**Background**
A consumer garden brand wants a robotic lawn mower that also trims along walls, made for it under contract. Its customers will not bury a wire, and they dislike going round afterwards with a trimmer. The product sits in the upper middle of the market: cost matters, but so do finish and reliability.

**Goals**
- Mow 1,200 m² in a day, finding its way with nothing buried in the lawn.
- Leave at most 30 mm of uncut grass beside a wall.
- Set its own cutting height, from 25 to 55 mm.
- Climb 40% slopes and 35 mm steps.
- Run 2.3 h on a charge, at a mean draw of 56 W.
- Let the owner change blades, wheels and battery with ordinary tools.

**Constraints**
- 50,000 a year.
- At most 700 x 500 x 300 mm and 15 kg, so that one person can carry it and it passes garden gates.
- Supply 21.6 V nominal; rated cutter speed 2,800 rpm.
- Outdoors all season, in sun and wet grass, and hosed clean: IP56.
- IEC 60335-2-107: the blades stop when it is lifted, tilted or stopped by hand, it notices what it touches, and fingers stay clear of the blades.
- It charges on the brand's dock, whose two sprung fingers stand 120 mm apart and press upward on the mower's tail, 97 mm above the ground, with 25.2 V and 4 A.
- The maker builds garden machines. It has plastics, sheet metal, machining, finishing, electronics and assembly departments, and suppliers of castings, forgings, rubber, springs, motors and battery packs.

---

**Slopes, steps and the drive**

At the 15 kg limit a 40% slope pulls back with 15 x 9.81 x 0.371 = 55 N. I put two driven wheels at the rear, because weight moves onto them on a climb, and two casters at the nose. Front drive would lose grip just when it needs it.

The wheels are 236 mm across the lugs, so the slope asks 55 x 0.118 / 2 = 3.2 N m of each. A small geared motor would do it with less mass, but brings gear noise and a gearbox that takes every knock. I choose an ungeared outer-rotor motor inside each wheel, with an air gap of 120 x 18 mm. Its rated 3.8 N m needs only 9 kPa of shear at the gap, and 10 N of thrust remains for rolling drag. At 49 rpm the mower does 0.6 m/s. The price is 1.26 kg of motor in each wheel.

The motor turns on a hollow 12 mm stainless axle with two 6001 bearings, and its cable leaves through the 6.5 mm bore. With an estimated three quarters of the weight at the rear, a wheel carries 50 N, 57 mm outside its block. That gives about 21 MPa at the axle's flat (2.9 N m on 135 mm³); a fivefold knock gives 105 MPa, and 303 stainless yields at about 240. A die-cast block spreads the load to three bosses, and a 4 mm steel plate clamps the flat.

Steps are harder for the nose. The caster wheels have a radius of 40 mm. The fork's front edge is a skid that takes the first 8 mm of a 35 mm step, and the wheel must roll over the other 27. With 33 N on the nose that takes 33 x tan 71° = 96 N of thrust; the motors' peak of 8 N m each gives 136 N. When the rear wheels reach the step in their turn, they need about 4.2 N m each.

**Cutting up to the wall**

A main cut of 220 mm at 0.6 m/s covers 475 m²/h. If 30% goes to overlap and turns, two charges mow about 1,500 m².

The wheels stand 212 mm out from the middle, so a central disc leaves about 100 mm beside a wall. Moving it 72 mm sideways would meet the target, but at a 60 mm cut the tyre's corner would be only some 102 mm from the disc's axis, inside the 110 mm blade circle. A central disc big enough would need a circle of 363 mm and would run into the wheels.

So a second, small cutter sits at the right, ahead of the wheel. Its 104 mm circle overlaps the main cut by 4 mm and reaches 210 mm from the middle. The module's outermost face is at 222 mm, but its guard's last slot ends at 197.5 mm, so up to 25 mm of grass stays if the mower touches the wall, and 5 mm is left for steering. Its blades run in a basket with 7 mm slots, which admit grass and not a fingertip. I fix this module to the chassis at a 46 mm cut. A second lift would add a drive and a moving seal for a narrow strip.

**A deck that rises by itself**

The main disc carries three swinging blades, which fold back from a stone. At 2,800 rpm their tips run at 32 m/s; a sealed motor with 0.25 N m gives 73 W. Under them a free-turning disc slides over the ground, 8 mm below the cut.

For height I consider a single swinging arm, but over ±20 mm a 90 mm arm tilts the disc by 13°, or 24 mm at the blade tips. Four links of 90 mm, in pairs 30 mm apart, keep it level and leave one round opening in the floor, which a rolling EPDM bellows closes. A Tr8 x 2 screw moves a stop from 20 to 60 mm of cut. Its lead angle of 5° makes it self-locking. The deck only rests on the stop and can rise 15 mm over a hump. A spring pulls up with about 2.5 N, to ease that.

**Water, touch and position**

A cover that is sealed itself would need tight joints round panel, camera and bumper. I put the drive board, computer and receiver in an inner tub instead, whose lid squeezes a 3 mm foam cord to 2.1 mm under 14 screws. The panel's board gets its own glued back, and the rest of the outer body may let rain run through.

Satellite positioning alone fails beside houses and trees, and cameras alone drift on open lawn, so I use both. The antenna lies on a 96 mm steel plate under the rear of the hood, away from the cutters' motors. Two cameras look out of the nose, 64 mm apart.

The bumper slides back 10 mm against two springs, from 16 to 34 N, and magnets tell Hall sensors. That takes up 0.25 J, while the mower at full speed carries 2.4 J. It signals a touch and does not absorb a crash, so the mower must slow for what it sees. The casters drop 8 mm when the nose is lifted. Each has its own sensor, but as drawn the cutters lose their supply only when both hang; a tilt sensor and the red stop key act through a latch. So a lift at one side or the tail relies on the tilt sensor, which can't trip below the 22° of a 40% slope; lifted rear wheels are then about 110 mm off the ground. Either caster alone must cut the supply, and the rear wheels need a lift sensor too. The price is that the blades also stop when one caster hangs over a hollow deeper than its 8 mm drop; how often a lawn does that is to be tested.

**Making and building it**

At 50,000 a year, moulds and press tools pay. Hood, visor and fenders are ASA, which stands sunlight; the shell is painted PC-ABS and the bumper PP, which still needs a UV-stabilised grade. The tub and lid are PC-ABS, with walls of 3 mm and drafted bosses; three slides pierce the tub's side walls. Carrier, shield and rims are PP-GF30. Blade discs, links and edge guard are PA6-GF30, for strength. The hub castings are A380, bored in one chucking so that rotor and bearing seat share an axis. Forks, clamps and blades are stamped. Motors, bearings, pack, cameras, receiver and sealed connectors are bought.

The pack is 21.6 V and 6 Ah. One drive board holds four three-phase motor bridges over an aluminium plate. The deck motor's cable loops under a dome in the lid, to follow the lift.

Assembly starts with the tub: bellows, blade motor and lift, then wheel motors, casters, boards and lid. The body is built separately, plugs into three sockets on the lid and takes six screws from below. Bumper, wheels, edge module, deck shield, blades and battery follow. A wheel comes off with four screws, once its cap's barbs are pressed free from behind, and the pack through a hatch with eight. The edge module's cover overlaps the right wheel, so there the module must come off first, with five screws more. The main blades' screws come out through a 12 mm hole in the sliding disc, the edge blades' once two screws free the basket. At the tail, two nickel-plated bronze pads meet the dock's fingers between guard fins 24 mm apart.

**Against the brief**

- Size: met, about 628 x 434 x 268 mm. Mass: met as drawn, 13.6 kg; the brakes and a larger pack must fit in the other 1.4 kg.
- Area: met by calculation, with at least 1.5 h of charging between the runs. Guidance without a wire: to be tested, above all under trees.
- Wall strip: met when touching, 24.5 mm. Steering to the other 5 mm is to be tested; failing that, the slots must reach further out.
- Cutting height: met for the main cut, 20 to 60 mm; missed for the edge strip, which stays at 46 mm. Will the buyer take that, or pay for a second lift in the edge module?
- Slope: met on torque, though at 13.6 kg the motors' rating leaves only 15 N for rolling drag, which has to be measured on grass; more needs stronger motors. Grip needs a friction coefficient near 0.53; to be tested on wet grass.
- Step: missed as drawn. Torque suffices, but the tyres need a coefficient of about 1.0, both to push the casters up and to climb the step's edge themselves, and rubber on grass gives less. The skids on the caster forks must reach lower and slope more gently, so that less of the step is left to the wheels, and the tyres need coarser lugs that hook over its edge; both have to be worked out and tested, and the lugs take room in the wheel arches. At low cuts the deck must be raised first.
- Run time: not shown. A new pack's full rating gives 130 Wh / 56 W = 2.3 h, with nothing in hand for the way to the dock, ageing or tall grass. The brakes that the wheels still need (see below) draw current while the mower drives, so the pack must gain enough for all of these.
- Supply voltage and dock: met (21.6 V; pads 120 mm apart, 97 mm up). Cutter speed: met by the main disc; the edge disc turns at 3,500 rpm, and the buyer must be asked whether it may.
- Changing blades, wheels and battery: met.
- IP56 and IEC 60335-2-107: to be tested, once the blades' stopping time and a finger's reach through the shield's open front are worked out. The edge module, 23 mm outside the bumper, needs a touch sensor.
- Cost: not costed.

One more trade-off is mine, and it can't stay. The wheels hold a slope only while powered, so a mower that is switched off can roll. Each driven wheel needs a spring-applied brake that holds at least 3.2 N m without current, which adds mass and cost. Its room in the hub, its leads through the axle's bore and its draw have to be worked out. The model that follows has neither the brakes nor the changes for the step, the pack and the lift and touch sensors yet, and it can't be released before all of them are in.

design.py (build123d, millimetres) builds the pieces and their assembly, and ends with product, the parts list, where each made piece names the folder of its shop programs. Its other words: bodies: what moves as one, the first standing still; joins: how the copies of a body hold; joints: a tree, each at 0 in the pose drawn; holds_by: the pair that keeps a setting, or hand, or load; lifted: off the floor for this move; stops: copies that meet at the end of a range; loops: pins that close a linkage; couples: gears, screws, belts and cables; followers: pushed along until they touch; rolls: how it runs on the floor; springs: their two ends; cables: drawn only; order: each copy with the way it comes from, and how far; show: about six seconds of the product at work; along: threaded on before the wire is fixed; slings: cloth or cord fast to two bodies; in_place: wound, tied or threaded where it sits; yearly: how many are made in a year; spec: the ratings, loads, sizes and flows of such a product; drives: what moves each axis; unit: two parts of one bought reducer or screw. Part 1 of 4:

FILE: design.py
"""Wire-free robotic lawn mower with a side edge cutter. x forward, y left, z up, origin under the middle of the rear axle."""

import functools
import math

from build123d import *


CUT, COMMON = Mode.SUBTRACT, Mode.INTERSECT
SIDES = (1, -1)
FAR = 300
DRAFT = 1
WALL, SKIN = 3, 3                                    # chassis and cover walls
PILOT, CLEAR, BOSS = 3.2, 4.5, 8.5                   # for 4 mm thread-forming screws
SMALL_PILOT, SMALL_CLEAR, SMALL_BOSS = 2.3, 3.3, 6.4  # for 2.9 mm ones
CUP_D, CUP_WALL, BOARD_T = 16.5, 3, 1.6

# ---------------------------------------------------------------- outer covers
# A net has one row a station, from nose to tail on the left side. Each row holds the control points of the cover's
# feature lines, from the hem up and inward.
SHELL_NET = [
    # hem, shoulder, waist, foot of the upper band, rim outside, rim inside, gutter, flange
    [(436, 30, 100), (434, 30, 149), (430, 30, 153), (400, 22, 168), (390, 20, 200), (385, 19, 204), (378, 18, 204), (366, 16, 204)],
    [(430, 78, 100), (428, 77, 149), (424, 75, 153), (395, 52, 168), (385, 48, 200), (380, 46, 204), (374, 43, 204), (362, 38, 204)],
    [(421, 110, 100), (419, 109, 149), (415, 107, 153), (386, 76, 169), (376, 69, 200), (372, 66, 204), (366, 61, 204), (356, 54, 204)],
    [(414, 122, 100), (412, 120, 149), (408, 116, 154), (374, 91, 172), (365, 82, 202), (361, 78, 206), (356, 73, 206), (348, 65, 206)],
    [(385, 151, 100), (383, 149, 149), (378, 118, 166), (356, 101, 178), (349, 92, 205), (346, 88, 209), (343, 82, 209), (338, 72, 209)],
    [(350, 184, 100), (347, 180, 149), (343, 118, 177), (334, 109, 186), (330, 102, 209), (329, 97, 213), (328, 90, 213), (326, 79, 213)],
    [(322, 192, 100), (321, 184, 153), (316, 119, 186), (313, 116, 197), (311, 114, 214), (310, 109, 216), (310, 104, 209), (310, 86, 209)],
    [(290, 194, 100), (290, 184, 165), (290, 121, 193), (290, 119, 207), (290, 118, 217), (290, 112.5, 218), (290, 108, 211), (290, 90, 211)],
    [(240, 195, 100), (240, 185, 178), (240, 126, 204), (240, 123, 217), (240, 121, 228), (240, 115, 228.5), (240, 109, 218), (240, 90, 218)],
    [(175, 195, 100), (175, 185, 188), (175, 132, 215), (175, 127, 226), (175, 123, 236), (175, 117, 237), (175, 111, 225), (175, 90, 225)],
    [(110, 195, 100), (110, 185, 195), (110, 137, 222), (110, 130, 233), (110, 123, 243), (110, 117, 244), (110, 111, 232), (110, 90, 232)],
    [(60, 190, 100), (60, 175, 190), (60, 137, 220), (60, 130, 233), (60, 122, 246), (60, 115, 247), (60, 108, 236), (60, 88, 236)],
    [(0, 160, 100), (0, 148, 185), (0, 130, 214), (0, 124, 232), (0, 117, 249), (0, 108, 250), (0, 100, 240), (0, 80, 240)],
    [(-62, 134, 100), (-62, 123, 185), (-62, 116, 212), (-61, 110, 232), (-60, 104, 252), (-56, 95, 253), (-52, 83, 241), (-45, 62, 241)],
    [(-120, 116, 100), (-117, 106, 185), (-116, 101, 212), (-113, 93, 232), (-110, 86, 253), (-101, 78, 254), (-86, 68, 241), (-74, 53, 241)],
    [(-160, 84, 100), (-152, 78, 185), (-149, 75, 212), (-144, 70, 232), (-139, 66, 253), (-125, 57, 254), (-101, 48, 241), (-85, 38, 241)],
    [(-170, 32, 100), (-162, 30, 185), (-159, 29, 212), (-153, 27, 232), (-147, 26, 253), (-132, 22, 254), (-105, 19, 241), (-88, 15, 241)]]
SHELL_HEM = [(-200, 217), (-60, 217, 200), (60, 222, 100), (109, 222), (138, 192, 12), (143, 132, 60), (156, 110, 22), (283, 111, 30), (330, 147, 20), (480, 147)]
SHELL_TIE = [(180, 224), (205, 221.3), (205, 218.8), (180, 221.5)]    # joins the two flanges under the hood
SHELL_WINDOW = [(250, 250), (266, 230), (281, 222, 14), (304, 191), (345, 184), (345, 250)]

HOOD_Y = (0, 20, 40, 50, 57, 64, 74, 95, 128)
HOOD_ROWS = [  # x, and the roof's height over each of HOOD_Y
    (-110, (255.5, 255.5, 254.5, 254, 253.5, 253, 252, 249, 243)),
    (-50, (263, 263, 261.5, 260.5, 259.5, 258.5, 257.5, 254, 245)),
    (10, (265.5, 265.5, 264, 263, 262, 261.5, 260, 257, 248)),
    (70, (265, 265, 263.5, 262.5, 262, 261, 260, 257, 247)),
    (130, (262.5, 262.5, 261, 260, 259, 258, 257, 253.5, 242)),
    (190, (257, 257, 255.5, 254, 253, 252, 250.5, 246.5, 235)),
    (250, (250, 250, 248, 246.5, 245.5, 244.5, 242.5, 238, 227)),
    (300, (243, 243, 241.5, 240, 238, 236, 233.5, 227.5, 212)),
    (345, (237, 237, 236, 235, 231, 226, 221, 215.5, 201)),
    (385, (232, 232, 231.5, 231, 225, 212, 204, 198.5, 189)),
    (420, (228.5, 228.5, 228.5, 228, 219, 201, 193, 186, 179))]
HOOD_PLAN = [(414, 0, 400), (411, 52, 30), (396, 76, 60), (355, 107, 70), (240, 116, 1500), (70, 116, 500), (-20, 97, 300), (-94, 66, 30), (-103, 0, 300)]
HOOD_SKIRT = [(-120, 243), (-40, 243), (-10, 244.5), (5, 275), (-120, 275)]

FENDER_NET = [
    # hem, lip, band outside, band inside, valley, deck; from the front leg to the tail
    [(150, 186, 90), (148, 183, 112), (147, 178, 116), (147, 150, 116), (147, 144, 112), (147, 138, 112)],
    [(141, 187, 90), (140, 183, 165), (139, 178, 169), (139, 150, 169), (139, 144, 165), (139, 138, 165)],
    [(138, 187, 90), (136, 183, 188), (135, 177, 192), (135, 148, 192), (133, 139, 186), (133, 130, 186)],
    [(128, 187, 90), (126, 183, 196), (127, 177, 200), (127, 147, 200), (124, 136, 192), (124, 124, 192)],
    [(78, 187, 90), (74, 183, 238), (76, 177, 243), (76, 148, 243), (72, 138, 215), (72, 98, 215)],
    [(66, 187, 90), (64, 183, 246), (65, 177, 251), (65, 147, 251), (62, 138, 215), (62, 94, 215)],
    [(52, 187, 90), (52, 183, 248), (52, 177, 253), (52, 146, 253), (50, 137, 215), (50, 92, 215)],
    [(0, 187, 90), (0, 183, 253), (0, 177, 258), (0, 143, 257), (0, 131, 215), (0, 86, 215)],
    [(-56, 187, 90), (-56, 183, 245), (-56, 177, 250), (-54, 140, 250), (-52, 120, 215), (-44, 72, 215)],
    [(-72, 186, 90), (-70, 182, 241), (-70, 176, 246), (-66, 138, 247), (-64, 115, 215), (-52, 66, 215)],
    [(-84, 183, 90), (-81, 180, 237), (-80, 174, 242), (-77, 135, 240), (-76, 111, 215), (-58, 60, 215)],
    [(-124, 169, 90), (-121, 166, 202), (-118, 160, 208), (-112, 124, 216), (-106, 101, 215), (-68, 52, 215)],
    [(-146, 148, 90), (-143, 145, 176), (-139, 141, 184), (-131, 106, 201), (-119, 85, 215), (-75, 43, 215)],
    [(-155, 104, 90), (-153, 103, 172), (-151, 101, 181), (-146, 76, 191), (-133, 63, 215), (-79, 32, 215)],
    [(-163, 40, 90), (-161, 40, 172), (-160, 39, 181), (-156, 30, 193), (-144, 25, 215), (-82, 14, 215)]]
FENDER_ARCH = [(-200, 100.5), (-130, 100.5), (-127, 186, 30), (-70, 236, 25), (0, 249, 300), (62, 241, 20), (129, 186, 15), (135, 124), (200, 124)]

COMB_PLAN = [(-112, 96, 20), (-127, 131, 10), (-127, 147, 3), (-141, 147, 8), (-153, 104, 200), (-161, 0, 600)]
FIN_PITCH, FIN_Z, FIN_TOP, FIN_KNEE = 24, 60, (120, 108), (6, 7)    # top in the middle and at the ends; the knee stands so far out from it, and so far down
FIN_BACKS = (-163.6, -163.3, -162.1, -159.8, -156.8, -152.8, -146.6)    # from the middle outward: each fin's head stands just clear of the tail

BUMPER_Z, BUMPER_SEAM = 68, 0.6
BUMPER_NET = [
    # seam, crease, top edge, lip
    [(458, 30, 68), (457, 30, 113), (437, 30, 130), (424, 28, 132)],
    [(451, 80, 68), (450, 80, 113), (431, 77, 130), (418, 74, 132)],
    [(440, 114, 68), (439, 113.5, 111), (422, 108, 130), (410, 102, 132)],
    [(431, 130, 68), (430, 129, 110), (414, 122, 130), (404, 114, 132)],
    [(400, 160, 68), (399, 159, 110), (385, 151, 130), (376, 142, 132)],
    [(364, 193, 68), (363, 192, 111), (354, 180, 131), (346, 170, 133)],
    [(342, 199, 68), (342, 198, 111), (338, 184, 130), (335, 171, 132)],
    [(320, 199, 68), (320, 198, 108), (322, 184, 118), (321, 171, 120)],
    [(300, 199, 68), (300, 198, 101), (300, 187, 106), (300, 172, 107)],
    [(240, 199, 68), (240, 198, 99), (240, 187, 106), (240, 172, 107)],
    [(170, 199, 68), (175, 198, 98), (178, 187, 106), (182, 172, 107)],
    [(136, 199, 68), (156, 198, 97), (162, 187, 106), (172, 172, 107)],
    [(131, 190, 68), (150, 189, 97), (157, 180, 106), (168, 167, 107)],
    [(131, 150, 68), (150, 150, 97), (157, 150, 106), (168, 150, 107)]]
FRAME_NET = [  # under each station of the bumper's seam: lower edge, inner edge of the floor
    [(451, 29, 54), (418, 27, 54)], [(444, 78, 54), (418, 72, 54)], [(434, 110, 54), (423, 104, 54)], [(425, 125, 54), (417, 118, 54)],
    [(394, 154, 54), (389, 149, 54)], [(357, 184, 54), (351, 172, 54)], [(340, 192, 52), (337, 168, 52)], [(320, 194, 48), (320, 168, 48)],
    [(300, 195, 45), (300, 168, 45)], [(240, 196, 42), (240, 168, 42)], [(170, 196, 40), (170, 168, 40)], [(138, 196, 40), (158, 168, 40)],
    [(133, 188, 40), (156, 165, 40)], [(133, 150, 40), (156, 150, 40)]]
BUMPER_END, BUMPER_TOP_END, SKIRT_END = 320, 278, 168    # right end ahead of and above the edge module (x); inner end of the left skirt (y)

VISOR_Z, VISOR_GAP = (156, 230), 1.8
VISOR_FOOT = [(412, 0, 300), (406, 58, 40), (383, 101, 40), (340, 119, 80), (240, 124, 0)]
VISOR_HEAD = [(410, 0, 300), (406, 52, 40), (372, 85, 40), (334, 101, 80), (240, 109, 0)]
VISOR_HEM = [(200, 260), (267.9, 260), (268.5, 216), (286, 209), (300, 186), (335, 180), (360, 170), (385, 162), (402, 159), (430, 158.6)]
WINGLET = [(314, 100), (316, 110), (374, 115, 6), (383, 108, 6), (389, 72), (350, 72)]
WINGLET_Z, WINGLET_SLOPE = 208.5, 10
VENTS = [((294, 211), (310, 191)), ((306, 207), (319, 191)), ((318, 203), (328, 191))]
BEZEL = [(0, 221), (49, 221, 9), (60, 195, 9), (41, 170, 9), (0, 170)]    # y, z of the camera recess
BEZEL_X, LENS_Y, LENS_Z, LENS_D, LAMP_Z, LAMP = 401, 32, 204, 13, 181, (62, 4.4)
BAR_X, BAR_T, BAR_SCREW_Y = 384, 2, 12
SHELF_Z = 189
GUIDE_Z, GUIDE_SCREWS = (134, 141, 146.7), [(404, 92), (368, 144)]

PANEL_PLAN = [(224, 43.5, 42), (76, 43.5, 50), (43, 31, 12), (40, 0, 120)]
PANEL_AT = Pos(96, 0, 257) * Rot(0, 4, 0) * Pos(-96, 0, 0)
PANEL_T, PANEL_Z = 2.2, 240
DISPLAY_WELL, WELL_Z = (96, 165, -39, 39, 7), 249.5
DIAL_X, DIAL_R, DIAL_Z, DIAL_GROOVES = 183, (19, 39), 245.5, range(22, 35, 3)
KEY_PLAN = [(80, 41, 3), (69, 40, 30), (46, 29, 10), (43, 0, 120)]
KEY_X, KEY_POST_Y, KEY_FLOOR, KEY_SEAT, KEY_SLEEVE, KEY_TRAVEL = 62, 26, 248, 260, 230, 7
KEY_BORE = 7.2                                      # at the well's floor; it widens downward, so that a key pressed at one end rocks freely
KEY_SCREW_L, KEY_THREAD_Z = 25, 246                 # each screw passes clear through its post up to this height
CHIMNEY, DRAIN, DRAIN_AT = (14.4, 18), (4, 7.6), (47, 0)    # bore and outside; they lead the key well's rain past the board
KEYPAD_X, KEYPAD_PITCH, KEYPAD_GAP = 114, 21, 0.2
KEYPAD_FLANGE, KEYPAD_FLANGE_T = 4, 3.5
KEYPAD_LIP, KEYPAD_LIP_H = [(3.8, 1.9), (2.7, 1.5)], 1.8    # its outer and inner flank stand so far out from the keys, at root and tip
DISPLAY = (128, 158, -30, 30)
PANEL_BOARD_Z = 243                                 # its upper face
BACK_T, PAN, PAN_Z = 2, (79, 182, -39, 39, 5), 227  # the panel's sealed back
RAIN_AT, RAIN_PITCH, RAIN_Z = (97.5, -82.5), 12, 255.5

# ---------------------------------------------------------------- chassis
FLOOR, RIM, LID_TOP, DOME_TOP = 100, 142, 180, 215
DECK = FLOOR + WALL
TUB_PLAN = [(396, 68, 25), (316, 68, 12), (282, 122, 25), (-130, 122, 45)]
FLANGE, CORD_D, GROOVE_DEPTH = 14.5, 3, 2.1
LEDGE = RIM - GROOVE_DEPTH
DOME = (148, 324, -54, 54, 16)
LID_NOSE = [(-200, LID_TOP), (335, LID_TOP), (372, 154), (450, 154)]
LID_SCREWS = [(-139.3, 45), (-65, 131.3), (40, 131.3), (155, 131.3), (250, 131.3), (307, 100), (405.3, 30)]
LID_SOCKETS = {"Panel": (58, 0), "Camera": (240, 72), "Light": (240, -72)}
ANTENNA_GROMMET, SENSOR_GROMMET = (2, -60), (280, 72)
GROMMET_WAYS = {"Panel": [(0, 0, 4)], "Rain": [(1.2, 0, 1.2), (-1.2, 0, 1.2)], "Antenna": [(0, 0, 2)], "Sensor": [(0, 0, 2.4)]}
VENT_AT = (60, -70)
SHELL_CUPS, FENDER_CUPS = [(170, 148, 190), (305, 132, 168)], [(-120, 137.5, 190)]
FENDER_DECK, FENDER_SCREWS = 215, [(35, 98), (-86, 47)]
HOOD_SCREWS, HOOD_SEAT = [(-48, 72, 241.8), (120, 100, 232), (235, 99, 219.6)], 4
VISOR_SCREW = (322, 94)
PANEL_SCREWS, PANEL_BOARD_SCREWS = [(70, 55), (180, 55)], [(88, 28), (174, 10)]
BAY, BAY_TOP = (-100, -20, -72, 72, 5), 153
PACK, PACK_SOCKET, PACK_BLADES = (78, 142, 48), (-52, -26, -14, 14, 4), (12, 1, 8)
HATCH, HATCH_SCREWS, GASKET_T, GASKET_GAP = (-110, -10, -90, 90, 10), [(-90, 82), (-30, 82), (-112, 36), (-8, 36)], 1.8, 1.2
COMB_SCREWS = [(-119, 12)]
CONTACT_AT, CONTACT_SCREW_X, CONTACT_TAB_X, CONTACT_T = (-154, 60, FLOOR - WALL), 30.5, 40, 0.8    # under the tail: the dock's two fingers enter between the comb's fins
BOARD, BOARD_Z, BOARD_SCREWS = (8, 128, -80, 80, 4), 130, [(14, 50), (66, 75), (118, 75)]
SINK, SINK_Z, SINK_T, SINK_HOLE = (4, 130, -84, 84, 6), 124, 3, 7.2
PLUGS = {"battery": (17, 0), "thermistor": (15, -17), "dock": (16, 28), "left wheel": (34, 69), "right wheel": (34, -69), "main disc": (118, 10), "edge disc": (118, -56),
         "lift": (121, -31), "computer": (121, 56), "receiver": (98, -73), "panel": (106, 32), "left lift sensor": (100, 73), "right lift sensor": (82, -73),
         "left bumper": (86, 73), "right bumper": (121, -12), "lamp": (121, 27), "light strip": (121, 38)}
BRIDGE_REACH, BRIDGES = 14, {"left wheel": 90, "right wheel": -90, "main disc": 0, "edge disc": 0}    # each motor's plug lies so far from its bridge, in this direction
PANEL_PLUG, RAIN_PLUG, HALL_PLUG = (110, 24), (102, -26), (11, 0)
MODULE_AT, MODULE, MODULE_HOLES, MODULE_Z = (251, 83), (58, 50), (48, 40), 114
ANTENNA_X, PLANE_R, PLANE_SCREW_R, PLANE_Z, PLANE_T = -50, 48, 40, 190, 0.8
HALL_BOARD, HALL_REACH = (-6, 27, -6, 6, 2), 21     # from its screw; the sensor lies HALL_REACH along it

# ---------------------------------------------------------------- drive wheels: z along the axle, from the mower's middle
AXLE_Z, WHEEL_POSE = 118, 134
TREAD_R, TYRE_Z, TYRE_MIDDLE, LUGS, LUG_START = 111, (152, 202), 173.5, 15, 12
BARREL_R, BARREL_Z, WEB_Z, TYRE_KEYS = 105, (153, 198), (185, 188), 5
TYRE_STRETCH = 2.4                                  # the tyre's bore is moulded so much smaller
RING_R, RING_SCREW_R = (62, 99.5), 85
CAP_R, CAP_Z, CAP_ARM = 81, (197, 210.5), (16.5, 25.5)
# hub motor
AXLE_D, AXLE_ENDS, AXLE_BORE, AXLE_FLAT, FLAT_Z = 12, (86, 184.5), 6.5, 4.8, (88, 116)
STATOR_SEAT, SHOULDERS, WIRE_Z, WIRE_D = 15, (154, 177), 158, 6
CLAMP_SCREWS, CLAMP_T = [(x, y) for x in (-10.5, 10.5) for y in (95, 109)], 4
BLOCK_SCREWS, BLOCK_Z, SADDLE_Y = [(27, 108), (-27, 108), (0, 60)], 112, (88, 116.5)
HUB_Z, HUB_R, HUB_FACE_R, ROTOR_R, ROTOR_Z, AIR_GAP_R = (151, 188), 70, 54, 66, (155, 175), 60
HUB_BEARING, HUB_SEAL, SEAL_Z = (12, 28, 8), (12, 22, 5), 140.5
COVER_SCREW_R, WHEEL_SCREW_R, SPIGOT_R = 75, 24, 12
COVER_SEAL, END_FLOAT = (67.75, 1.5, 1.15), 0.2    # O-ring: radius, cord, depth of its groove; play behind the outer bearing

CASTER_AT, TRAIL, CASTER_R, CASTER_W, CASTER_DROP = (341, 95), 24, 40, 30, 8
STEM_D, STEM_Z, COLLAR_Z, COLLAR_D, RIVET_D = 9.85, (92, 155), (97, 99), 16, 13
FORK_T, FORK_BEND_R, FORK_HALF, FORK_HOLES = 3, 3, 15, (9.9, 6.1)
FORK_LEG = [(38, 48, 4), (13, 25, 12), (-38, 33, 9)]    # x, z; its front edge is a skid that lifts the nose onto a step
CLIP_Z, CLIP_GROOVE, BUSH = RIM + 1 + CASTER_DROP, (8, 1.05), (10, 12, 7)
LIFT_HALL_Z = 161

# ---------------------------------------------------------------- cutting deck and lift
DISC_X, CUT_Z, CUT_RANGE, FLOAT, CUT_D = 165, 40, (20, 60), 15, 220
BLADE, BLADE_HOLE, BLADE_EYE, BLADE_BEVEL = (35, 18, 0.6), 5.8, 9, 20
BLADE_R = round(math.sqrt((CUT_D / 2) ** 2 - (BLADE[1] / 2) ** 2) - BLADE[0] + BLADE_EYE, 1)
SHOULDER_D, SHOULDER_H, BLADE_HEAD, BLADE_SLOT, BLADE_SCREW_TIP = 5.5, 1.2, (8.5, 2.4), 1.2, 7
DISC_R, DISC_Z, DISC_HUB_Z, DISC_SCREW_R = 93, CUT_Z + SHOULDER_H, 52, 15.5
SKID_BEARING, SKID_Z = (10, 19, 5), 39
SHIELD_R, SHIELD_Z, CARRIER_Z, SHIELD_SCREW_R = 116, 62, 64, 35.5
MOTOR, MOTOR_SCREW_R, MOTOR_SHAFT, MOTOR_REACH = (57, 60), 19, 8, CARRIER_Z + 3 - DISC_HUB_Z + 1
COLLAR_R, COLLAR_TOP = 76, 110
LINK_L, LINK_Y, LINK_W, PIVOT_X, PIVOT_Z, PIN_D, PIN_L = 90, 27.4, 7, 207, (134, 164), 6, 90
TOWER, TOWER_Z, TOWER_SCREWS = (252, 314, -27, 27), (113, 196), [(262, 52), (306, 52)]
SCREW_X, ROD_X, GEARBOX_TOP, GEARMOTOR_SCREW = 264, 284, 126, (330, 20, 113)
SPRING_Y = 40

# ---------------------------------------------------------------- bumper mount
BUMPER_TRAVEL, PLATFORM, PLATFORM_Z = 10, (318, 425, -62, 62, 6), 99.7
BUMPER_POSTS, BUMPER_SPRING, BUMPER_MAGNET = [(334, 46), (384, 46)], (350, 389, 25, 94.8), (363, 46)
SLOT_PLAY = (2, 0.45)                               # to each side of the rear and front posts: a knock on a corner turns the bumper by 3 degrees
BUMPER_SCREWS = [(439, 48, 99), (439, -48, 99), (341, 175, 99), (341, -175, 99), (182, 181, 88)]
BUMP_HALL_Z = 110

# ---------------------------------------------------------------- edge module; the cover's z is its distance from the mower's middle
EDGE_AT, EDGE_CUT_Z, EDGE_BLADE_R, EDGE_DISC_R = (235, -158), 46, 25.2, 33
EDGE_MOTOR, EDGE_MOTOR_Z, EDGE_SCREW_R, EDGE_SHAFT, EDGE_REACH = (42, 44), 65, 14, 6, 12
ARM_Z, ARM_POSTS, ARM_FEET = 88, [(135, -131), (170, -131), (294, -121)], [(92, -109), (264, -94)]    # screwed to posts beside the tub and to its floor
ARM_PLAN = [(123, -205.5), (305, -205.5), (305, -112, 8), (275, -112, 6), (275, -74, 10), (205, -120, 30), (135, -120, 30), (96, -96, 8), (80, -102, 8), (80, -120, 8), (123, -142, 10)]
GUARD_R, GUARD_T, GUARD_Z, GUARD_Y, GUARD_SCREW_R = 54.2, 2.5, 35, (-202, -120), 64.5
GUARD_SLOTS, GUARD_SLOT, GUARD_PITCH, GUARD_SLOT_TOP, GUARD_TIE = 7, 7, 11, 70, (-22, -16)    # grass passes, a fingertip does not
COVER_Z, COVER_SCREWS = (205.5, 213, 219), [(145, 76), (296, 76)]
COVER_BACK = [(70, 52, 16), (92, 41, 6), (136, 41, 4), (142, 35, 4), (316, 35, 4), (329, 45, 4), (342, 88, 4), (320, 103, 6), (99, 102, 30)]
COVER_FACE = [(99, 55, 10), (98, 42.5, 2), (136, 42.5, 4), (142, 36.5, 4), (310, 36.5, 3), (314.4, 45, 6), (317, 82, 4), (309, 84, 6), (111, 79, 14)]
GUARD_RIBS, RIB_PROUD = [(212, 54), (229, 46)], 3
STRIP = [(186, 41, 1), (204, 41, 1), (210, 59.5, 4), (345, 62, 0), (345, 67.5, 0), (195, 64.5, 9)]
STRIP_PEGS = [(199, 52), (250, 63), (300, 64)]
EDGE_SOCKET, SOCKET_HOLE, MOTOR_CABLE = (205, 118), 16.4, 4.5    # x, z in the tub's right wall; for an M16 x 1.5 panel socket


# ---------------------------------------------------------------- ways of shaping
def both(half):
    """A whole outline from its left half."""
    return [*half, *((p[0], -p[1], *p[2:]) for p in reversed(half) if p[1])]


def pairs(points):
    """Each point and its mirror image."""
    return [(p[0], side * p[1], *p[2:]) for p in points for side in SIDES]


def polar(r, angle):
    return r * math.cos(math.radians(angle)), r * math.sin(math.radians(angle))


def circle_of(r, count, start=0):
    return [polar(r, start + 360 * k / count) for k in range(count)]


def oblong(x0, x1, y0, y1, r=0):
    return [(x0, y0, r), (x1, y0, r), (x1, y1, r), (x0, y1, r)]


def outline(corners, grow=0, z=0):
    """A closed wire through corners (x, y, radius), moved outward by grow. A radius shrinks to the room that it has."""
    count, spots = len(corners), [Vector(c[0], c[1], z) for c in corners]
    hand = math.copysign(1, sum(a.cross(b).Z for a, b in zip(spots, spots[1:] + spots[:1])))
    ways = [(spots[(k + 1) % count] - spots[k]).normalized() for k in range(count)]
    turns = [math.atan2(ways[k - 1].cross(ways[k]).Z, ways[k - 1].dot(ways[k])) for k in range(count)]
    outs = [(ways[k - 1] + ways[k]).cross(Vector(0, 0, hand)).normalized() for k in range(count)]
    spots = [p + out * (grow / math.cos(turn / 2)) for p, out, turn in zip(spots, outs, turns)]
    convex = [math.copysign(1, turn * hand) for turn in turns]
    wanted = [max(c[2] + s * grow, 0.3) * math.tan(abs(t) / 2) if len(c) > 2 and c[2] else 0 for c, s, t in zip(corners, convex, turns)]
    room = [min(1, 0.97 * (spots[k] - spots[k - 1]).length / (wanted[k] + wanted[k - 1] + 1e-9)) for k in range(count)]
    reach = [wanted[k] * min(room[k], room[(k + 1) % count]) for k in range(count)]
    edges = []
    for k, p in enumerate(spots):
        leave = p + ways[k] * reach[k]
        if reach[k]:
            edges.append(Edge.make_three_point_arc(p - ways[k - 1] * reach[k], p - outs[k] * (convex[k] * reach[k] * math.tan(abs(turns[k]) / 4)), leave))
        edges.append(Edge.make_line(leave, spots[(k + 1) % count] - ways[k] * reach[(k + 1) % count]))
    return Wire(edges)


def sketch(corners, grow=0, at=Plane.XY):
    return at * Face(outline(corners, grow))


def stack(corners, levels):
    """A solid through an outline at several levels (z, grow)."""
    return Solid.make_loft([outline(corners, grow, z) for z, grow in levels], ruled=True)


def slab(corners, z0, z1, grow=0, draft=DRAFT):
    """An outline at z0, drawn to z1 and narrowing by the draft."""
    return stack(corners, [(z0, grow), (z1, grow - abs(z1 - z0) * math.tan(math.radians(draft)))])


def across(profile, y0=-FAR, y1=FAR, grow=0):
    """A side profile (x, z, radius) drawn across from y0 to y1."""
    return Solid.extrude(sketch(profile, grow, Plane.XZ.offset(-y0)), (0, y1 - y0, 0))


def under(line, y0=-FAR, y1=FAR, grow=0):
    """All that lies under a line of the side view."""
    return across([*line, (line[-1][0], -FAR), (line[0][0], -FAR)], y0, y1, grow)


def box(x0, x1, y0, y1, z0, z1):
    return Solid.make_box(abs(x1 - x0), abs(y1 - y0), abs(z1 - z0), Plane((min(x0, x1), min(y0, y1), min(z0, z1))))


def rod(a, b, d, d_end=None):
    """A cylinder or cone from a to b."""
    way = Vector(b) - Vector(a)
    at = Plane(a, z_dir=way)
    return Solid.make_cone(d / 2, d_end / 2, way.length, at) if d_end and d_end != d else Solid.make_cylinder(d / 2, way.length, at)


def post(spot, root, tip, d, draft=DRAFT):
    """An upright boss or cored hole, d across at its tip."""
    return rod((*spot[:2], root), (*spot[:2], tip), d + 2 * abs(tip - root) * math.tan(math.radians(draft)), d)


def bore(spot, z0, z1, d):
    return post(spot, z0, z1, d, 0)


def pilot(spot, mouth, bottom, d=PILOT):
    """A cored hole for a thread-forming screw, d across at 5 deep."""
    return post(spot, mouth, bottom, d - 2 * (abs(bottom - mouth) - 5) * math.tan(math.radians(0.6)), 0.6)


def cup(spot, foot, top, grow=0):
    """A hollow tower for a screw from below; with grow = -CUP_WALL, its room."""
    return post(spot, foot + grow, top + grow, CUP_D + 2 * grow)


def slot(a, b, width):
    """The corners of a round-ended slot from a to b."""
    a, b = Vector(*a), Vector(*b)
    u = (b - a).normalized() * (width / 2)
    n = u.cross(Vector(0, 0, 1))
    return [(p.X, p.Y, width * 0.48) for p in (a - u - n, b + u - n, b + u + n, a - u + n)]


def rib(a, b, root, tip, t=1.5, draft=0.6):
    """An upright rib from a to b, t thick at its tip."""
    a, b = Vector(*a[:2]), Vector(*b[:2])
    n = (b - a).normalized().cross(Vector(0, 0, t / 2))
    return slab([(p.X, p.Y) for p in (a - n, b - n, b + n, a + n)], tip, root, draft=-draft)


def gusset(tip, foot, root, depth, t=1.6):
    """A three-cornered rib that reaches from the height root to root + depth at its foot."""
    way = Vector(*foot[:2]) - Vector(*tip[:2])
    wedge = across([(-1, -depth), (-1, depth / 10), (way.length + 1, depth), (way.length + 1, -depth)])
    return Plane((*tip[:2], root), x_dir=way, z_dir=(0, 0, 1)) * (rib((0, 0), (way.length, 0), 0, depth, t) & wedge)


def seal_groove(seal, face, way=-1):
    """For an O-ring (radius, cord, depth of its groove) in a level face."""
    ring, cord, depth = seal
    return turned(oblong(ring - cord / 2, ring + 0.8 * cord, face + way * depth, face - way * 0.01))


def section(profile):
    """The sketch (r, z, radius) of a round piece."""
    return sketch(profile, at=Plane.XZ)


def turned(profile, spot=(0, 0)):
    return Solid.revolve(section(profile), 360, Axis.Z).translate((*spot[:2], 0))


def around(shape, count, start=0):
    return [shape.rotate(Axis.Z, start + 360 * k / count) for k in range(count)]


def mirrored(*shapes):
    return [copy for shape in shapes for copy in (shape, shape.mirror(Plane.XZ))]


def spline(points):
    """A cubic curve that follows its control points without overshoot."""
    spans = len(points) - 3
    return Edge.make_bspline(points, [0] * 3 + list(range(spans + 1)) + [spans] * 3, 3)


def lines_of(net, depth=0):
    """The feature lines of a net, depth under its surface. The hem keeps its height and the last line its plan."""
    net = [[Vector(p) for p in row] for row in net]
    flip = lambda row: [Vector(p.X, -p.Y, p.Z) for p in row]
    rows, moved = [flip(net[0]), *net, flip(net[-1])], []
    for before, row, after in zip(rows, net, rows[2:]):
        moved.append([])
        for k, p in enumerate(row):
            along = (after[k] - p).normalized() + (p - before[k]).normalized()
            normals = [along.cross(b - a).normalized() for a, b in zip(row[max(k - 1, 0):k + 1], row[max(k, 1):k + 2])]
            n = sum(normals, Vector()).normalized()
            way = Vector(n.X, n.Y).normalized() if k == 0 else Vector(0, 0, 1) if k == len(row) - 1 else n
            moved[-1].append(p - way * (depth / max(way.dot(normals[0]), 0.3)))
    return [list(line) for line in zip(*moved)]


def hoop(line):
    """The left and right curve of a line that runs all round."""
    left = [Vector(line[0].X, 0, line[0].Z), *line, Vector(line[-1].X, 0, line[-1].Z)]
    return spline(left), spline([Vector(p.X, -p.Y, p.Z) for p in left])


def skinned(lines, capped=False):
    """A solid of ruled faces from line to line: a closed band, or capped at its level first and last line."""
    hoops = [hoop(line) for line in lines]
    faces = [Face.make_surface_from_curves(a, b) for one, two in zip(hoops, hoops[1:] + hoops[:1] * (not capped)) for a, b in zip(one, two)]
    solid = Solid(Shell(faces + [Face(Wire(hoops[k])) for k in (0, -1) if capped]))
    return solid.fix()


def level(line, z, shrink=1):
    x = (line[0].X + line[-1].X) / 2
    return [Vector(x + (p.X - x) * shrink, p.Y * shrink, z) for p in line]


def cover(net, wall):
    return skinned(lines_of(net) + lines_of(net, wall)[::-1])


def hull(net, depth):
    """All that lies inside a cover, up to depth under its surface."""
    lines = lines_of(net, depth)
    return skinned([level(lines[0], lines[0][0].Z - 3, 1.0005), *lines[1:], level(lines[-1], min(p.Z for p in lines[-1]) - 1, 0.6)], capped=True)


@functools.cache
def roof(depth=0):
    """All that lies more than depth under the hood's roof."""
    wires = []
    for x, heights in HOOD_ROWS:
        half = [Vector(x, y, z) for y, z in zip(HOOD_Y, heights)]
        row = [Vector(x, -p.Y, p.Z) for p in half[:0:-1]] + half
        slopes = [(row[min(k + 1, len(row) - 1)] - row[max(k - 1, 0)]).normalized() for k in range(len(row))]
        row = [p + Vector(0, t.Z, -t.Y) * depth for p, t in zip(row, slopes)]
        foot = [row[-1], Vector(x, row[-1].Y, 140 - depth), Vector(x, row[0].Y, 140 - depth), row[0]]
        wires.append(Wire([spline(row), *(Edge.make_line(a, b) for a, b in zip(foot, foot[1:]))]))
    return Solid.make_loft(wires)


@functools.cache
def visor_body(grow=0):
    return Solid.make_loft([outline(both(plan), grow, z + way * grow) for plan, z, way in zip((VISOR_FOOT, VISOR_HEAD), VISOR_Z, (1, -1))], ruled=True)


# ---------------------------------------------------------------- outer covers
def shell_opening(grow=0):
    return [across(SHELL_WINDOW, grow=grow), visor_body(VISOR_GAP + grow) & box(267.5 - grow, 500, -FAR, FAR, 0, FAR)]


def make_shell():
    inside = hull(SHELL_NET, SKIN / 2)
    feet = [*pairs(SHELL_CUPS), *((*spot, FENDER_DECK) for spot in pairs(FENDER_SCREWS))]
    with BuildPart() as shell:
        add(cover(SHELL_NET, SKIN))
        add([under(SHELL_HEM), *shell_opening()], mode=CUT)
        add(across(SHELL_TIE, -93, 93))
        # bosses for the chassis, the fenders and the light guide
        add([post(spot, spot[2] + 45, spot[2], BOSS, 0.6) & inside for spot in feet])
        add([post(spot, 170, GUIDE_Z[2], SMALL_BOSS) & inside for spot in pairs(GUIDE_SCREWS)])
        add([pilot(spot, spot[2] - 1, spot[2] + depth) for spot, depth in zip(feet, (12, 12, 12, 12, 19, 19, 23, 23))], mode=CUT)
        add([pilot(spot, GUIDE_Z[2] - 1, GUIDE_Z[2] + 7, SMALL_PILOT) for spot in pairs(GUIDE_SCREWS)], mode=CUT)
        # level seats for the hood's screws
        add([post((x, y), z, z - HOOD_SEAT, 9) for x, y, z in pairs(HOOD_SCREWS)])
        add([post((x, y), z - HOOD_SEAT - 1, z + 1.5, CLEAR) for x, y, z in pairs(HOOD_SCREWS)], mode=CUT)
    return shell.part


def panel_funnel(grow=0, low=-1.5):
    return PANEL_AT * stack(both(PANEL_PLAN), [(low, grow), (0.5, grow), (12.5, grow + 13)])


def rain_dish(grow=0):
    x, y = RAIN_AT
    return stack(slot((x - RAIN_PITCH / 2, y), (x + RAIN_PITCH / 2, y), 10), [(RAIN_Z - grow, grow * 0.5), (RAIN_Z + 7, 6 + grow * 1.3)])


RAIN_PINS = [(RAIN_AT[0] + side * RAIN_PITCH / 2, RAIN_AT[1]) for side in SIDES]


def make_hood():
    inside = roof(SKIN / 2)
    bosses = [*pairs(HOOD_SCREWS), *pairs([(*VISOR_SCREW, SHELF_Z)])]
    with BuildPart() as hood:
        extrude(sketch(both(HOOD_PLAN), at=Plane.XY.offset(170)), 110, dir=(0, 0, 1))
        add(roof(), mode=COMMON)
        add(roof(SKIN), mode=CUT)
        # the skirt that drops into the handle's gutter
        skirt = slab(both(HOOD_PLAN), 270, 236, -0.1).cut(slab(both(HOOD_PLAN), 271, 235, -2.9, -DRAFT))
        add(skirt & across(HOOD_SKIRT) & inside)
        # control recess and rain dish
        add([panel_funnel(2.8, -0.8) & inside, rain_dish(SKIN) & inside])
        add([panel_funnel(), rain_dish(), *(bore(spot, 245, 260, 2.94) for spot in RAIN_PINS)], mode=CUT)
        # bosses
        add([post(spot, 268, spot[2], BOSS, 0.6) & inside for spot in bosses])
        add([post(spot, 268, PANEL_Z + PANEL_T, SMALL_BOSS) & inside for spot in pairs(PANEL_SCREWS)])
        add([pilot(spot, spot[2] - 1, spot[2] + depth) for spot, depth in zip(bosses, (12, 12, 16, 16, 15, 15, 28, 28))], mode=CUT)
        add([pilot(spot, PANEL_Z, PANEL_Z + 11, SMALL_PILOT) for spot in pairs(PANEL_SCREWS)], mode=CUT)
    return hood.part


def bezel(levels):
    """The camera recess through levels (x, grow)."""
    half = BEZEL[1:-1]
    return Plane.YZ * stack([*half, *((-y, z, r) for y, z, r in reversed(half))], levels)


def make_visor():
    inside, floor = visor_body(-SKIN / 2), BEZEL_X - SKIN
    with BuildPart() as visor:
        add(visor_body())
        add(visor_body(-SKIN).fuse(slab(oblong(230, 270, -104, 104), 150, 240)), mode=CUT)
        add([box(200, 420, -FAR, FAR, VISOR_Z[1] - 4, FAR), under(VISOR_HEM)], mode=CUT)
        # camera recess with lens wells and the lamp's slot
        add(bezel([(floor, -3), (413, 5)]) & inside)
        add([rod((floor + 1, side * BAR_SCREW_Y, LENS_Z), (BAR_X + BAR_T, side * BAR_SCREW_Y, LENS_Z), BOSS + 0.5, BOSS) for side in SIDES])
        add(bezel([(BEZEL_X, -5.5), (413, 1.5)]), mode=CUT)
        add(roof(SKIN + 0.4), mode=COMMON)
        for side in SIDES:
            add([rod((floor - 1, side * LENS_Y, LENS_Z), (BEZEL_X, side * LENS_Y, LENS_Z), LENS_D + 0.4),
                 rod((BEZEL_X - 1.4, side * LENS_Y, LENS_Z), (BEZEL_X + 0.1, side * LENS_Y, LENS_Z), LENS_D + 3, LENS_D + 8),
                 rod((BAR_X, side * BAR_SCREW_Y, LENS_Z), (floor - 0.6, side * BAR_SCREW_Y, LENS_Z), PILOT + 0.1, PILOT - 0.2)], mode=CUT)
        add(Plane.YZ * stack(lamp_outline(), [(floor - 1, 0.15), (BEZEL_X + 1, 0.15)]), mode=CUT)
        # winglets and vent slots
        tilt = Pos(WINGLET[1][0], 0, WINGLET_Z) * Rot(0, WINGLET_SLOPE, 0) * Pos(-WINGLET[1][0], 0, 0)
        wedge = Solid.extrude(sketch([(70, 0.4), (120, -0.3), (120, -2.3), (70, -3)], at=Plane.YZ.offset(300)), (100, 0, 0))
        add(mirrored((tilt * (stack(WINGLET, [(-5, 0), (5, 0)]) & wedge)).cut(inside)))
        slots = [across(slot(a, b, 4), 90, 130).cut(visor_body(-1.4)) for a, b in VENTS]
        add(mirrored(*slots), mode=CUT)
        # shelves that screw to the hood
        x, y = VISOR_SCREW
        ends = [Plane.YZ.offset(at) * outline(oblong(y - 8 - t, 125, SHELF_Z - 2.2 - 2 * t, SHELF_Z)).translate((0, t - 0.1, 0)) for at, t in ((x - 10, 0), (x + 80, 0.9))]
        add(mirrored((Solid.make_loft(ends, True) & inside).cut(slab(slot((x - 14, y), (x, y), CLEAR), 180, 195, draft=0))))
    return visor.part


def lamp_outline():
    reach = (LAMP[0] - LAMP[1]) / 2
    return slot((-reach, LAMP_Z), (reach, LAMP_Z), LAMP[1])


def fender_cuts(grow=0):
    """The wheel arches and the tail's lower edge."""
    return [*mirrored(under(FENDER_ARCH, 153 - grow, FAR, grow)), box(-FAR, FAR, -FAR, FAR, 0, FENDER_ARCH[0][1] + grow)]


def fender_opening(grow=0):
    return slab(both([(200, 149), (104, 149), (92, 137), (86, 60)]), 95, FAR, grow, -DRAFT)


def make_fenders():
    """Both fenders and the tail that joins them."""
    with BuildPart() as fenders:
        add(cover(FENDER_NET, SKIN))
        add([*fender_cuts(), fender_opening()], mode=CUT)
        # bosses on the chassis, holes for the shell's screws
        inside = hull(FENDER_NET, SKIN / 2)
        add([post(spot, 230, spot[2], BOSS) & inside for spot in pairs(FENDER_CUPS)])
        add([pilot(spot, spot[2] - 1, spot[2] + 12) for spot in pairs(FENDER_CUPS)], mode=CUT)
        add([bore(spot, 205, 220, CLEAR) for spot in pairs(FENDER_SCREWS)], mode=CUT)
    return fenders.part


def fins():
    """Each fin's y, the back of its head, its top, and how far out it stands, from 0 in the middle to 1 at the ends."""
    last = len(FIN_BACKS) - 1
    return [(k * FIN_PITCH, FIN_BACKS[abs(k)], FIN_TOP[0] + (FIN_TOP[1] - FIN_TOP[0]) * (k / last) ** 2, (k / last) ** 2) for k in range(-last, last + 1)]


def behind_fin(y, x, width, top):
    return slab(oblong(-FAR, x, y - width / 2, y + width / 2), FLOOR - 0.4, top, draft=3)


def contact_seat():
    x, y, z = CONTACT_AT
    return slab(oblong(x, x + 46, y - CONTACT_W / 2, y + CONTACT_W / 2, 2), z - 1, z + CONTACT_T, 0.2, 0)


def make_comb():
    with BuildPart() as comb:
        extrude(sketch(both(COMB_PLAN), at=Plane.XY.offset(FLOOR - WALL)), WALL, dir=(0, 0, 1))
        for y, x, top, out in fins():
            knee, tip, front = (x - FIN_KNEE[0], top - FIN_KNEE[1]), x + 9 - 4 * out, -128
            fin = [(x + 1, FLOOR - 0.4), (x + 1, top), (x - 2.8, top, 1), knee, (tip, FIN_Z, 3), (front - 8 + 6 * out ** 2, FIN_Z, 4), (front, FLOOR - 0.4)]
            blank = [rib((x - 10, y), (x + 45, y), knee[1], end, 4.6 - abs(end - knee[1]) / 48) for end in (FIN_Z - 1, top + 1)]
            room = behind_fin(y, x, 20, top + 2).fuse(box(-FAR, 0, y - 10, y + 10, 0, FLOOR - 0.4))
            add([across(fin, y - 5, y + 5) & half & room for half in blank])
        # seats for the charge contacts, and room for the hatch's ears
        x, y, _ = CONTACT_AT
        add(mirrored(contact_seat(), box(x + CONTACT_TAB_X - 1, 0, y - 4, y + 4, 90, 105)) + [slab(ear, 90, 105, 0.8, 0) for ear in hatch_ears()], mode=CUT)
        add([bore(spot, 90, 105, CLEAR) for spot in pairs(COMB_SCREWS) + CONTACT_SCREWS], mode=CUT)
    return comb.part


def bumper_cuts(grow=0):
    """The open back, and the gap for the edge module on the right."""
    gap = across([(100, 20), (BUMPER_END, 20), (BUMPER_END - 3, 96), (BUMPER_TOP_END + 2, 99), (BUMPER_TOP_END - 2, 150), (100, 150)], -FAR, -100, grow)
    return [slab(oblong(100, 260, -120, SKIRT_END), 20, 150, grow, 3.5), gap]


def make_bumper():
    inside = hull(BUMPER_NET, WALL / 2)
    with BuildPart() as bumper:
        add(cover(BUMPER_NET, WALL))
        add(bumper_cuts(), mode=CUT)
        add([post(spot, 140, spot[2], BOSS, 0.6) & inside for spot in BUMPER_SCREWS])
        add([pilot(spot, spot[2] - 1, spot[2] + depth) for spot, depth in zip(BUMPER_SCREWS, (23, 23, 29, 29, 14))], mode=CUT)
    return bumper.part


def frame_net():
    """The frame's net, upside down."""
    return [[(x, y, -z) for x, y, z in ((*upper[0][:2], BUMPER_Z - BUMPER_SEAM), *lower)] for upper, lower in zip(BUMPER_NET, FRAME_NET)]


def spring_trough(side, grow=0):
    """Two shoulders hold the spring compressed until the tub's lug comes down between them."""
    x0, x1, y, z = BUMPER_SPRING
    plan = oblong(x0 - 8, x1, -5, 5) if grow else both([(x1, 5), (x0 - 0.3, 5), (x0 - 0.3, 3.3), (x0 - 8, 3.3)])
    return slab(plan, z - 5 - grow, PLATFORM_Z + (-1.5 if grow else 1), grow, -0.6).translate((0, side * y, 0))


RISER_HEM = [(300, 93), (392, 82), (412, 50)]

def make_bumper_frame():
    """The bumper's lower lip, with a platform that slides under the chassis."""
    top, low = PLATFORM_Z, FRAME_NET[0][0][2]
    room = hull(frame_net(), WALL / 2).mirror(Plane.XY)
    with BuildPart() as frame:
        add(cover(frame_net(), WALL).mirror(Plane.XY))
        add(bumper_cuts(), mode=CUT)
        add([cup(spot, 35, spot[2]) & room.fuse(bore(spot, 62, 105, 19.5)) for spot in BUMPER_SCREWS])
        add([cup(spot, 35, spot[2], -CUP_WALL) for spot in BUMPER_SCREWS] + [bore(spot, 80, 105, CLEAR) for spot in BUMPER_SCREWS], mode=CUT)
        # riser and platform
        add(slab(oblong(*PLATFORM), top, low + 1, draft=-DRAFT).cut(under(RISER_HEM)))
        add(slab(oblong(*PLATFORM), top - WALL, low - 2, -WALL, -DRAFT), mode=CUT)
        add([spring_trough(side, 2.5) for side in SIDES] + [post(spot, top - 1, top - 5.5, 12) for spot in pairs([BUMPER_MAGNET])])
        add([spring_trough(side) for side in SIDES] + [bore(spot, top - 3, top + 1, 7.92) for spot in pairs([BUMPER_MAGNET])], mode=CUT)
        for (x, y), play in zip(BUMPER_POSTS, SLOT_PLAY):
            r = BOSS / 2
            add(mirrored(slab(oblong(x - r, x + BUMPER_TRAVEL + r, y - r - play, y + r + play, r), 90, 105, draft=0)), mode=CUT)
    return frame.part


def nose_line(inset, z):
    """The plan of the shell's nose, moved inward."""
    net = [[(*row[1][:2], height) for height in (0, 1, 2)] for row in SHELL_NET[:9]]
    return [Vector(p.X, p.Y, z) for p in lines_of(net, inset)[0]]


def make_light_guide():
    low, middle, top = GUIDE_Z
    with BuildPart() as guide:
        add(skinned([nose_line(*at) for at in ((3, low), (1.3, low + 3), (0.7, middle), (1.6, top), (4.6, top), (4.8, middle), (4.6, low))]))
        add(under([(200, 160), (328, 160), (327, middle), (340, low - 1)]), mode=CUT)
        add(under(SHELL_HEM, grow=-0.2), mode=COMMON)
        plan = skinned([nose_line(3, top - 2.2), nose_line(3, top)], capped=True)
        for (x, y), (dx, dy) in zip(pairs(GUIDE_SCREWS), pairs([(25, 8), (18, 18)])):  # tabs
            add(slab(slot((x, y), (x + dx, y + dy), 9), 140, 150, draft=0) & plan)
            add(bore((x, y), 140, 150, SMALL_CLEAR), mode=CUT)
    return guide.part


def make_led_strip():
    strip = skinned([nose_line(*at) for at in ((4.85, 135), (4.85, 143), (6.4, 143), (6.4, 135))])
    return strip.cut(box(0, 352, -FAR, FAR, 0, FAR))


def dial(grow=0):
    """The half ring sunk in the panel's front."""
    inner, outer = DIAL_R[0] - grow, DIAL_R[1] + grow
    ring = turned([(inner + 0.4, DIAL_Z - grow), (outer - 3, DIAL_Z - grow), (outer + 0.6, 253), (inner - 0.2, 253)], (DIAL_X, 0))
    return ring & slab(oblong(DIAL_X - grow, 240, -60, 60), 240, 260, draft=-2)


def panel_wells(grow=0):
    return [stack(oblong(*DISPLAY_WELL), [(WELL_Z - grow, grow * 0.7 - 3.5), (260, grow * 1.1 + 1.5)]), dial(grow),
            slab(both(PANEL_PLAN), KEY_FLOOR - grow, 265, 0.2 + grow, -0.6) & slab(oblong(0, KEY_PLAN[0][0] + 0.5 + grow, -60, 60), 245, 266, draft=-DRAFT)]


def panel_body(inset=0):
    return slab(both(PANEL_PLAN), PANEL_Z - inset, 265, 3.2 - inset, 1.5) & (PANEL_AT * box(0, 260, -80, 80, -40, -1 - inset))


def keypad_outline():
    return slot((KEYPAD_X, -KEYPAD_PITCH - 3), (KEYPAD_X, KEYPAD_PITCH + 3), 15)


KEY_POSTS = pairs([(KEY_X, KEY_POST_Y)])
WATER_WAYS = [*((spot, CHIMNEY) for spot in KEY_POSTS), (DRAIN_AT, DRAIN)]


def make_panel():
    inside = panel_body(PANEL_T / 2)
    with BuildPart() as panel:
        add(panel_body())
        add(panel_body(PANEL_T), mode=CUT)
        add([well & inside for well in panel_wells(PANEL_T - 0.2)])
        # ears, bosses for the board and sleeves for the stop key
        add([slab(oblong(x - 7, x + 7, *sorted((y * 0.7, y * 1.09)), 2), PANEL_Z, PANEL_Z + PANEL_T, draft=0).cut(inside) for x, y in pairs(PANEL_SCREWS)])
        add([gusset((x + k * 5.4, y * 1.05), (x + k * 5.4, y * 0.7), PANEL_Z + 1, 11, 1.3).cut(inside) for x, y in pairs(PANEL_SCREWS) for k in SIDES])
        add([post(spot, 260, PANEL_BOARD_Z, SMALL_BOSS) & inside for spot in pairs(PANEL_BOARD_SCREWS)] + [post(spot, KEY_FLOOR - 1, KEY_SLEEVE, 10.5) for spot in KEY_POSTS])
        for spot, (room, outside) in WATER_WAYS:
            add(post(spot, KEY_FLOOR - 1, PANEL_Z, outside).cut(post(spot, PANEL_Z - 1, KEY_FLOOR, room)))
        add([*panel_wells(), post(DRAIN_AT, PANEL_Z, KEY_FLOOR + 1, DRAIN[0])], mode=CUT)
        grooves = [turned([(r - 0.7, DIAL_Z + 0.1), (r, DIAL_Z - 0.35), (r + 0.7, DIAL_Z + 0.1)], (DIAL_X, 0)) for r in DIAL_GROOVES]
        add([groove & box(DIAL_X + 1, FAR, -FAR, FAR, 0, FAR) for groove in grooves], mode=CUT)
        add([slab(keypad_outline(), 245, 251, KEYPAD_GAP, 0), slab(oblong(*DISPLAY, 2), 245, 251, 0.2, 0)], mode=CUT)
        add([bore(spot, 235, 245, SMALL_CLEAR) for spot in pairs(PANEL_SCREWS)] + [post(spot, KEY_SLEEVE - 1, KEY_FLOOR, KEY_BORE) for spot in KEY_POSTS], mode=CUT)
        add([pilot(spot, PANEL_BOARD_Z - 1, PANEL_BOARD_Z + 6.9, SMALL_PILOT) for spot in pairs(PANEL_BOARD_SCREWS)], mode=CUT)
    return panel.part


def panel_pan(inset=0):
    return slab(oblong(*PAN), PANEL_Z - BACK_T / 2 + 2 * inset, PAN_Z + inset, -inset, 2)


def make_panel_back():
    """Bonded to the panel's rim and to the mouths of its water ways, it shuts the board in."""
    plan, low = both(PANEL_PLAN), PANEL_Z - BACK_T
    with BuildPart() as back:
        add([slab(plan, low, PANEL_Z, 3.2, 0), panel_pan(), slab(plan, low + 1, PANEL_Z + 1.5, 0.8).cut(slab(plan, PANEL_Z, PANEL_Z + 2, -0.7, -DRAFT))])
        add([panel_pan(BACK_T), *(bore(spot, low - 1, PANEL_Z + 0.1, room + 0.4) for spot, (room, _) in WATER_WAYS)], mode=CUT)
        add([bore(spot, PAN_Z - 1, PAN_Z + 3, LID_HOLE) for spot in (PANEL_PLUG, RAIN_PLUG)], mode=CUT)
    return back.part


def key_body(inset=0):
    foot = KEY_FLOOR + KEY_TRAVEL
    crown = across([(30, 240), (90, 240), (90, 264.5 - inset), (62, 268 - inset, 120), (30, 268.5 - inset)])
    return stack(both(KEY_PLAN), [(foot - inset, -inset), (262 - inset / 2, -0.4 - inset), (270 - inset / 2, -7 - inset)]) & crown


def make_stop_key():
    foot = KEY_FLOOR + KEY_TRAVEL
    with BuildPart() as key:
        add(key_body())
        add(key_body(2), mode=CUT)
        # guide posts with spring seats, and the magnet's socket
        add([shape for spot in KEY_POSTS for shape in (post(spot, KEY_SEAT, KEY_SLEEVE, SMALL_BOSS - 0.3, 0.6), post(spot, 266.3, KEY_SEAT, 10))])
        add(post((KEY_X, 0), 266.5, foot, 11))
        add([post(spot, KEY_SLEEVE - 1, KEY_THREAD_Z, SMALL_CLEAR, 0.6) for spot in KEY_POSTS], mode=CUT)
        add([pilot(spot, KEY_THREAD_Z - 1, 264, SMALL_PILOT) for spot in KEY_POSTS] + [bore((KEY_X, 0), foot - 1, foot + 3, 8.1), post((KEY_X, 0), foot, 265.5, 6.5)], mode=CUT)
    return key.part


def make_keypad():
    seat, roof = PANEL_BOARD_Z + KEYPAD_FLANGE_T, WELL_Z - 0.5
    outer, inner = (stack(keypad_outline(), [(seat, root), (seat + KEYPAD_LIP_H, tip)]) for root, tip in KEYPAD_LIP)
    with BuildPart() as keypad:
        add([slab(keypad_outline(), seat, WELL_Z + 0.6, KEYPAD_GAP, 3), slab(keypad_outline(), PANEL_BOARD_Z, seat, KEYPAD_FLANGE)])  # its taper centres it in the slot
        add(outer.cut(inner))  # sealing lip: the panel bends it down, and it leans inward, so that water presses it tighter
        add(slab(keypad_outline(), PANEL_BOARD_Z - 1, roof, -1.5), mode=CUT)
        add([post((KEYPAD_X, k * KEYPAD_PITCH), roof + 0.5, PANEL_BOARD_Z + 2.7, 4) for k in (-1, 0, 1)])  # plungers
        add([box(KEYPAD_X - 5, KEYPAD_X + 5, y - 0.5, y + 0.5, WELL_Z + 0.2, 260) for y in (-KEYPAD_PITCH / 2, KEYPAD_PITCH / 2)], mode=CUT)
    return keypad.part


RAIN_PIN = [(0, -7), (1.3, -7), (1.5, -6.6), (1.5, 0), (2.8, 0), (2.8, 0.8), (2.1, 1.8), (0, 2.1)]


def make_rain_electrode():
    with BuildPart() as electrode:
        revolve(section(RAIN_PIN), Axis.Z)
    return electrode.part


CAMERA_BAR, CAMERA_WIRE_D = (-46, 46, -11, 11, 3), 8


def make_camera_bar():
    with BuildPart() as bar:
        extrude(sketch(oblong(*CAMERA_BAR)), BAR_T, dir=(0, 0, 1))
        with Locations(*((side * BAR_SCREW_Y, 0) for side in SIDES)):
            Hole(CLEAR / 2)
        with Locations(*((side * LENS_Y, 0) for side in SIDES)):
            Hole(CAMERA_WIRE_D / 2)
    return bar.part


# ---------------------------------------------------------------- chassis
TUB = both(TUB_PLAN)
CASTERS = pairs([CASTER_AT])
LIFT_HALLS = [(x + HALL_REACH, y) for x, y in CASTERS]
BUMP_HALLS = pairs([(BUMPER_MAGNET[0] + 5, BUMPER_MAGNET[1] - HALL_REACH)])    # ahead of the magnet, whose field falls steeply there
MODULE_SCREWS = pairs([(MODULE_AT[0] + a * MODULE_HOLES[0] / 2, MODULE_AT[1] + b * MODULE_HOLES[1] / 2) for a in SIDES for b in SIDES])
CONTACT_SCREWS, ARM_SCREWS = pairs([(CONTACT_AT[0] + CONTACT_SCREW_X, CONTACT_AT[1])]), ARM_POSTS + ARM_FEET
DRIVERS = [tuple(round(a - b, 3) for a, b in zip(PLUGS[motor], polar(BRIDGE_REACH, angle))) for motor, angle in BRIDGES.items()]
CLAMP_Z, CLAMP_GAP = AXLE_Z + AXLE_FLAT, 0.3    # the clamp bears on the axle's flat, clear of its bosses
WALL_Y, GROMMET_HOLE = TUB_PLAN[-1][1] - 0.4, 20    # the wheel motor's plug passes this hole
FLOOR_RIBS = [((0, 0), (0, 60)), ((-18, 60), (102, 60)), ((-18, 12), (78, 12)), ((-128, 98), (-27, 98)), ((27, 98), (216, 98)), ((241, 94), (300, 94)), ((-112, 0), (-112, 52)),
              *(((x, y), (x, 120)) for x, y in ((-112, 68), (-60, 74), (-27, 73), (27, 60), (56, 0.1), (92, 44), (130, 78), (165, 85), (190, 82), (241, 38), (264, 60)))]


def tub_body(inset=0):
    return stack(TUB, [(FLOOR + inset, -inset - 0.7), (RIM + inset / 2, -inset)])


def bay_body(grow=0):
    return slab(oblong(*BAY), FLOOR + (1 if grow else -1), BAY_TOP + grow, grow + 0.5)


def wall_holes():
    """For the grommets of both axles and the edge module's socket."""
    ways = [(0, AXLE_Z, 1, GROMMET_HOLE), (0, AXLE_Z, -1, GROMMET_HOLE), (*EDGE_SOCKET, -1, SOCKET_HOLE)]
    return [rod((x, side * (WALL_Y - 4), z), (x, side * (WALL_Y + 70), z), d) for x, z, side, d in ways]


def contact_slot(z0, z1):
    x, y = CONTACT_AT[0] + CONTACT_TAB_X + CONTACT_BEND_R + CONTACT_T / 2, CONTACT_AT[1]
    return box(x - 1.4, x + 1.4, y - 4, y + 4, z0, z1)


def tub_ears():
    """Where the flange reaches out to cups and caster sockets."""
    spots = [(spot, (spot[0] + dx, spot[1] * k)) for spot, dx, k in zip(pairs(SHELL_CUPS + FENDER_CUPS), (0, 0, -10, -10, 6, 6), (0.92, 0.92, 0.95, 0.95, 0.92, 0.92))]
    return [slot(a[:2], b, 21) for a, b in spots] + [oblong(x - 13, x + 28, *sorted((y * 0.8, y * 1.13)), 8) for x, y in CASTERS]


def cup_gussets():
    """Two under each cup's ear, back to the wall."""
    ribs = []
    for (x, y, _), way, reach in zip(SHELL_CUPS + FENDER_CUPS, ((0, -1), (-1, -1), (1, -2)), (28, 38, 30)):
        way = Vector(*way).normalized()
        for tip in (Vector(x, y) + way.cross(Vector(0, 0, 7.6 * k)) - way * 3 for k in SIDES):
            ribs.append(gusset(tuple(tip), tuple(tip + way * (reach + 3)), LEDGE - 2, -24))
    return mirrored(*ribs)
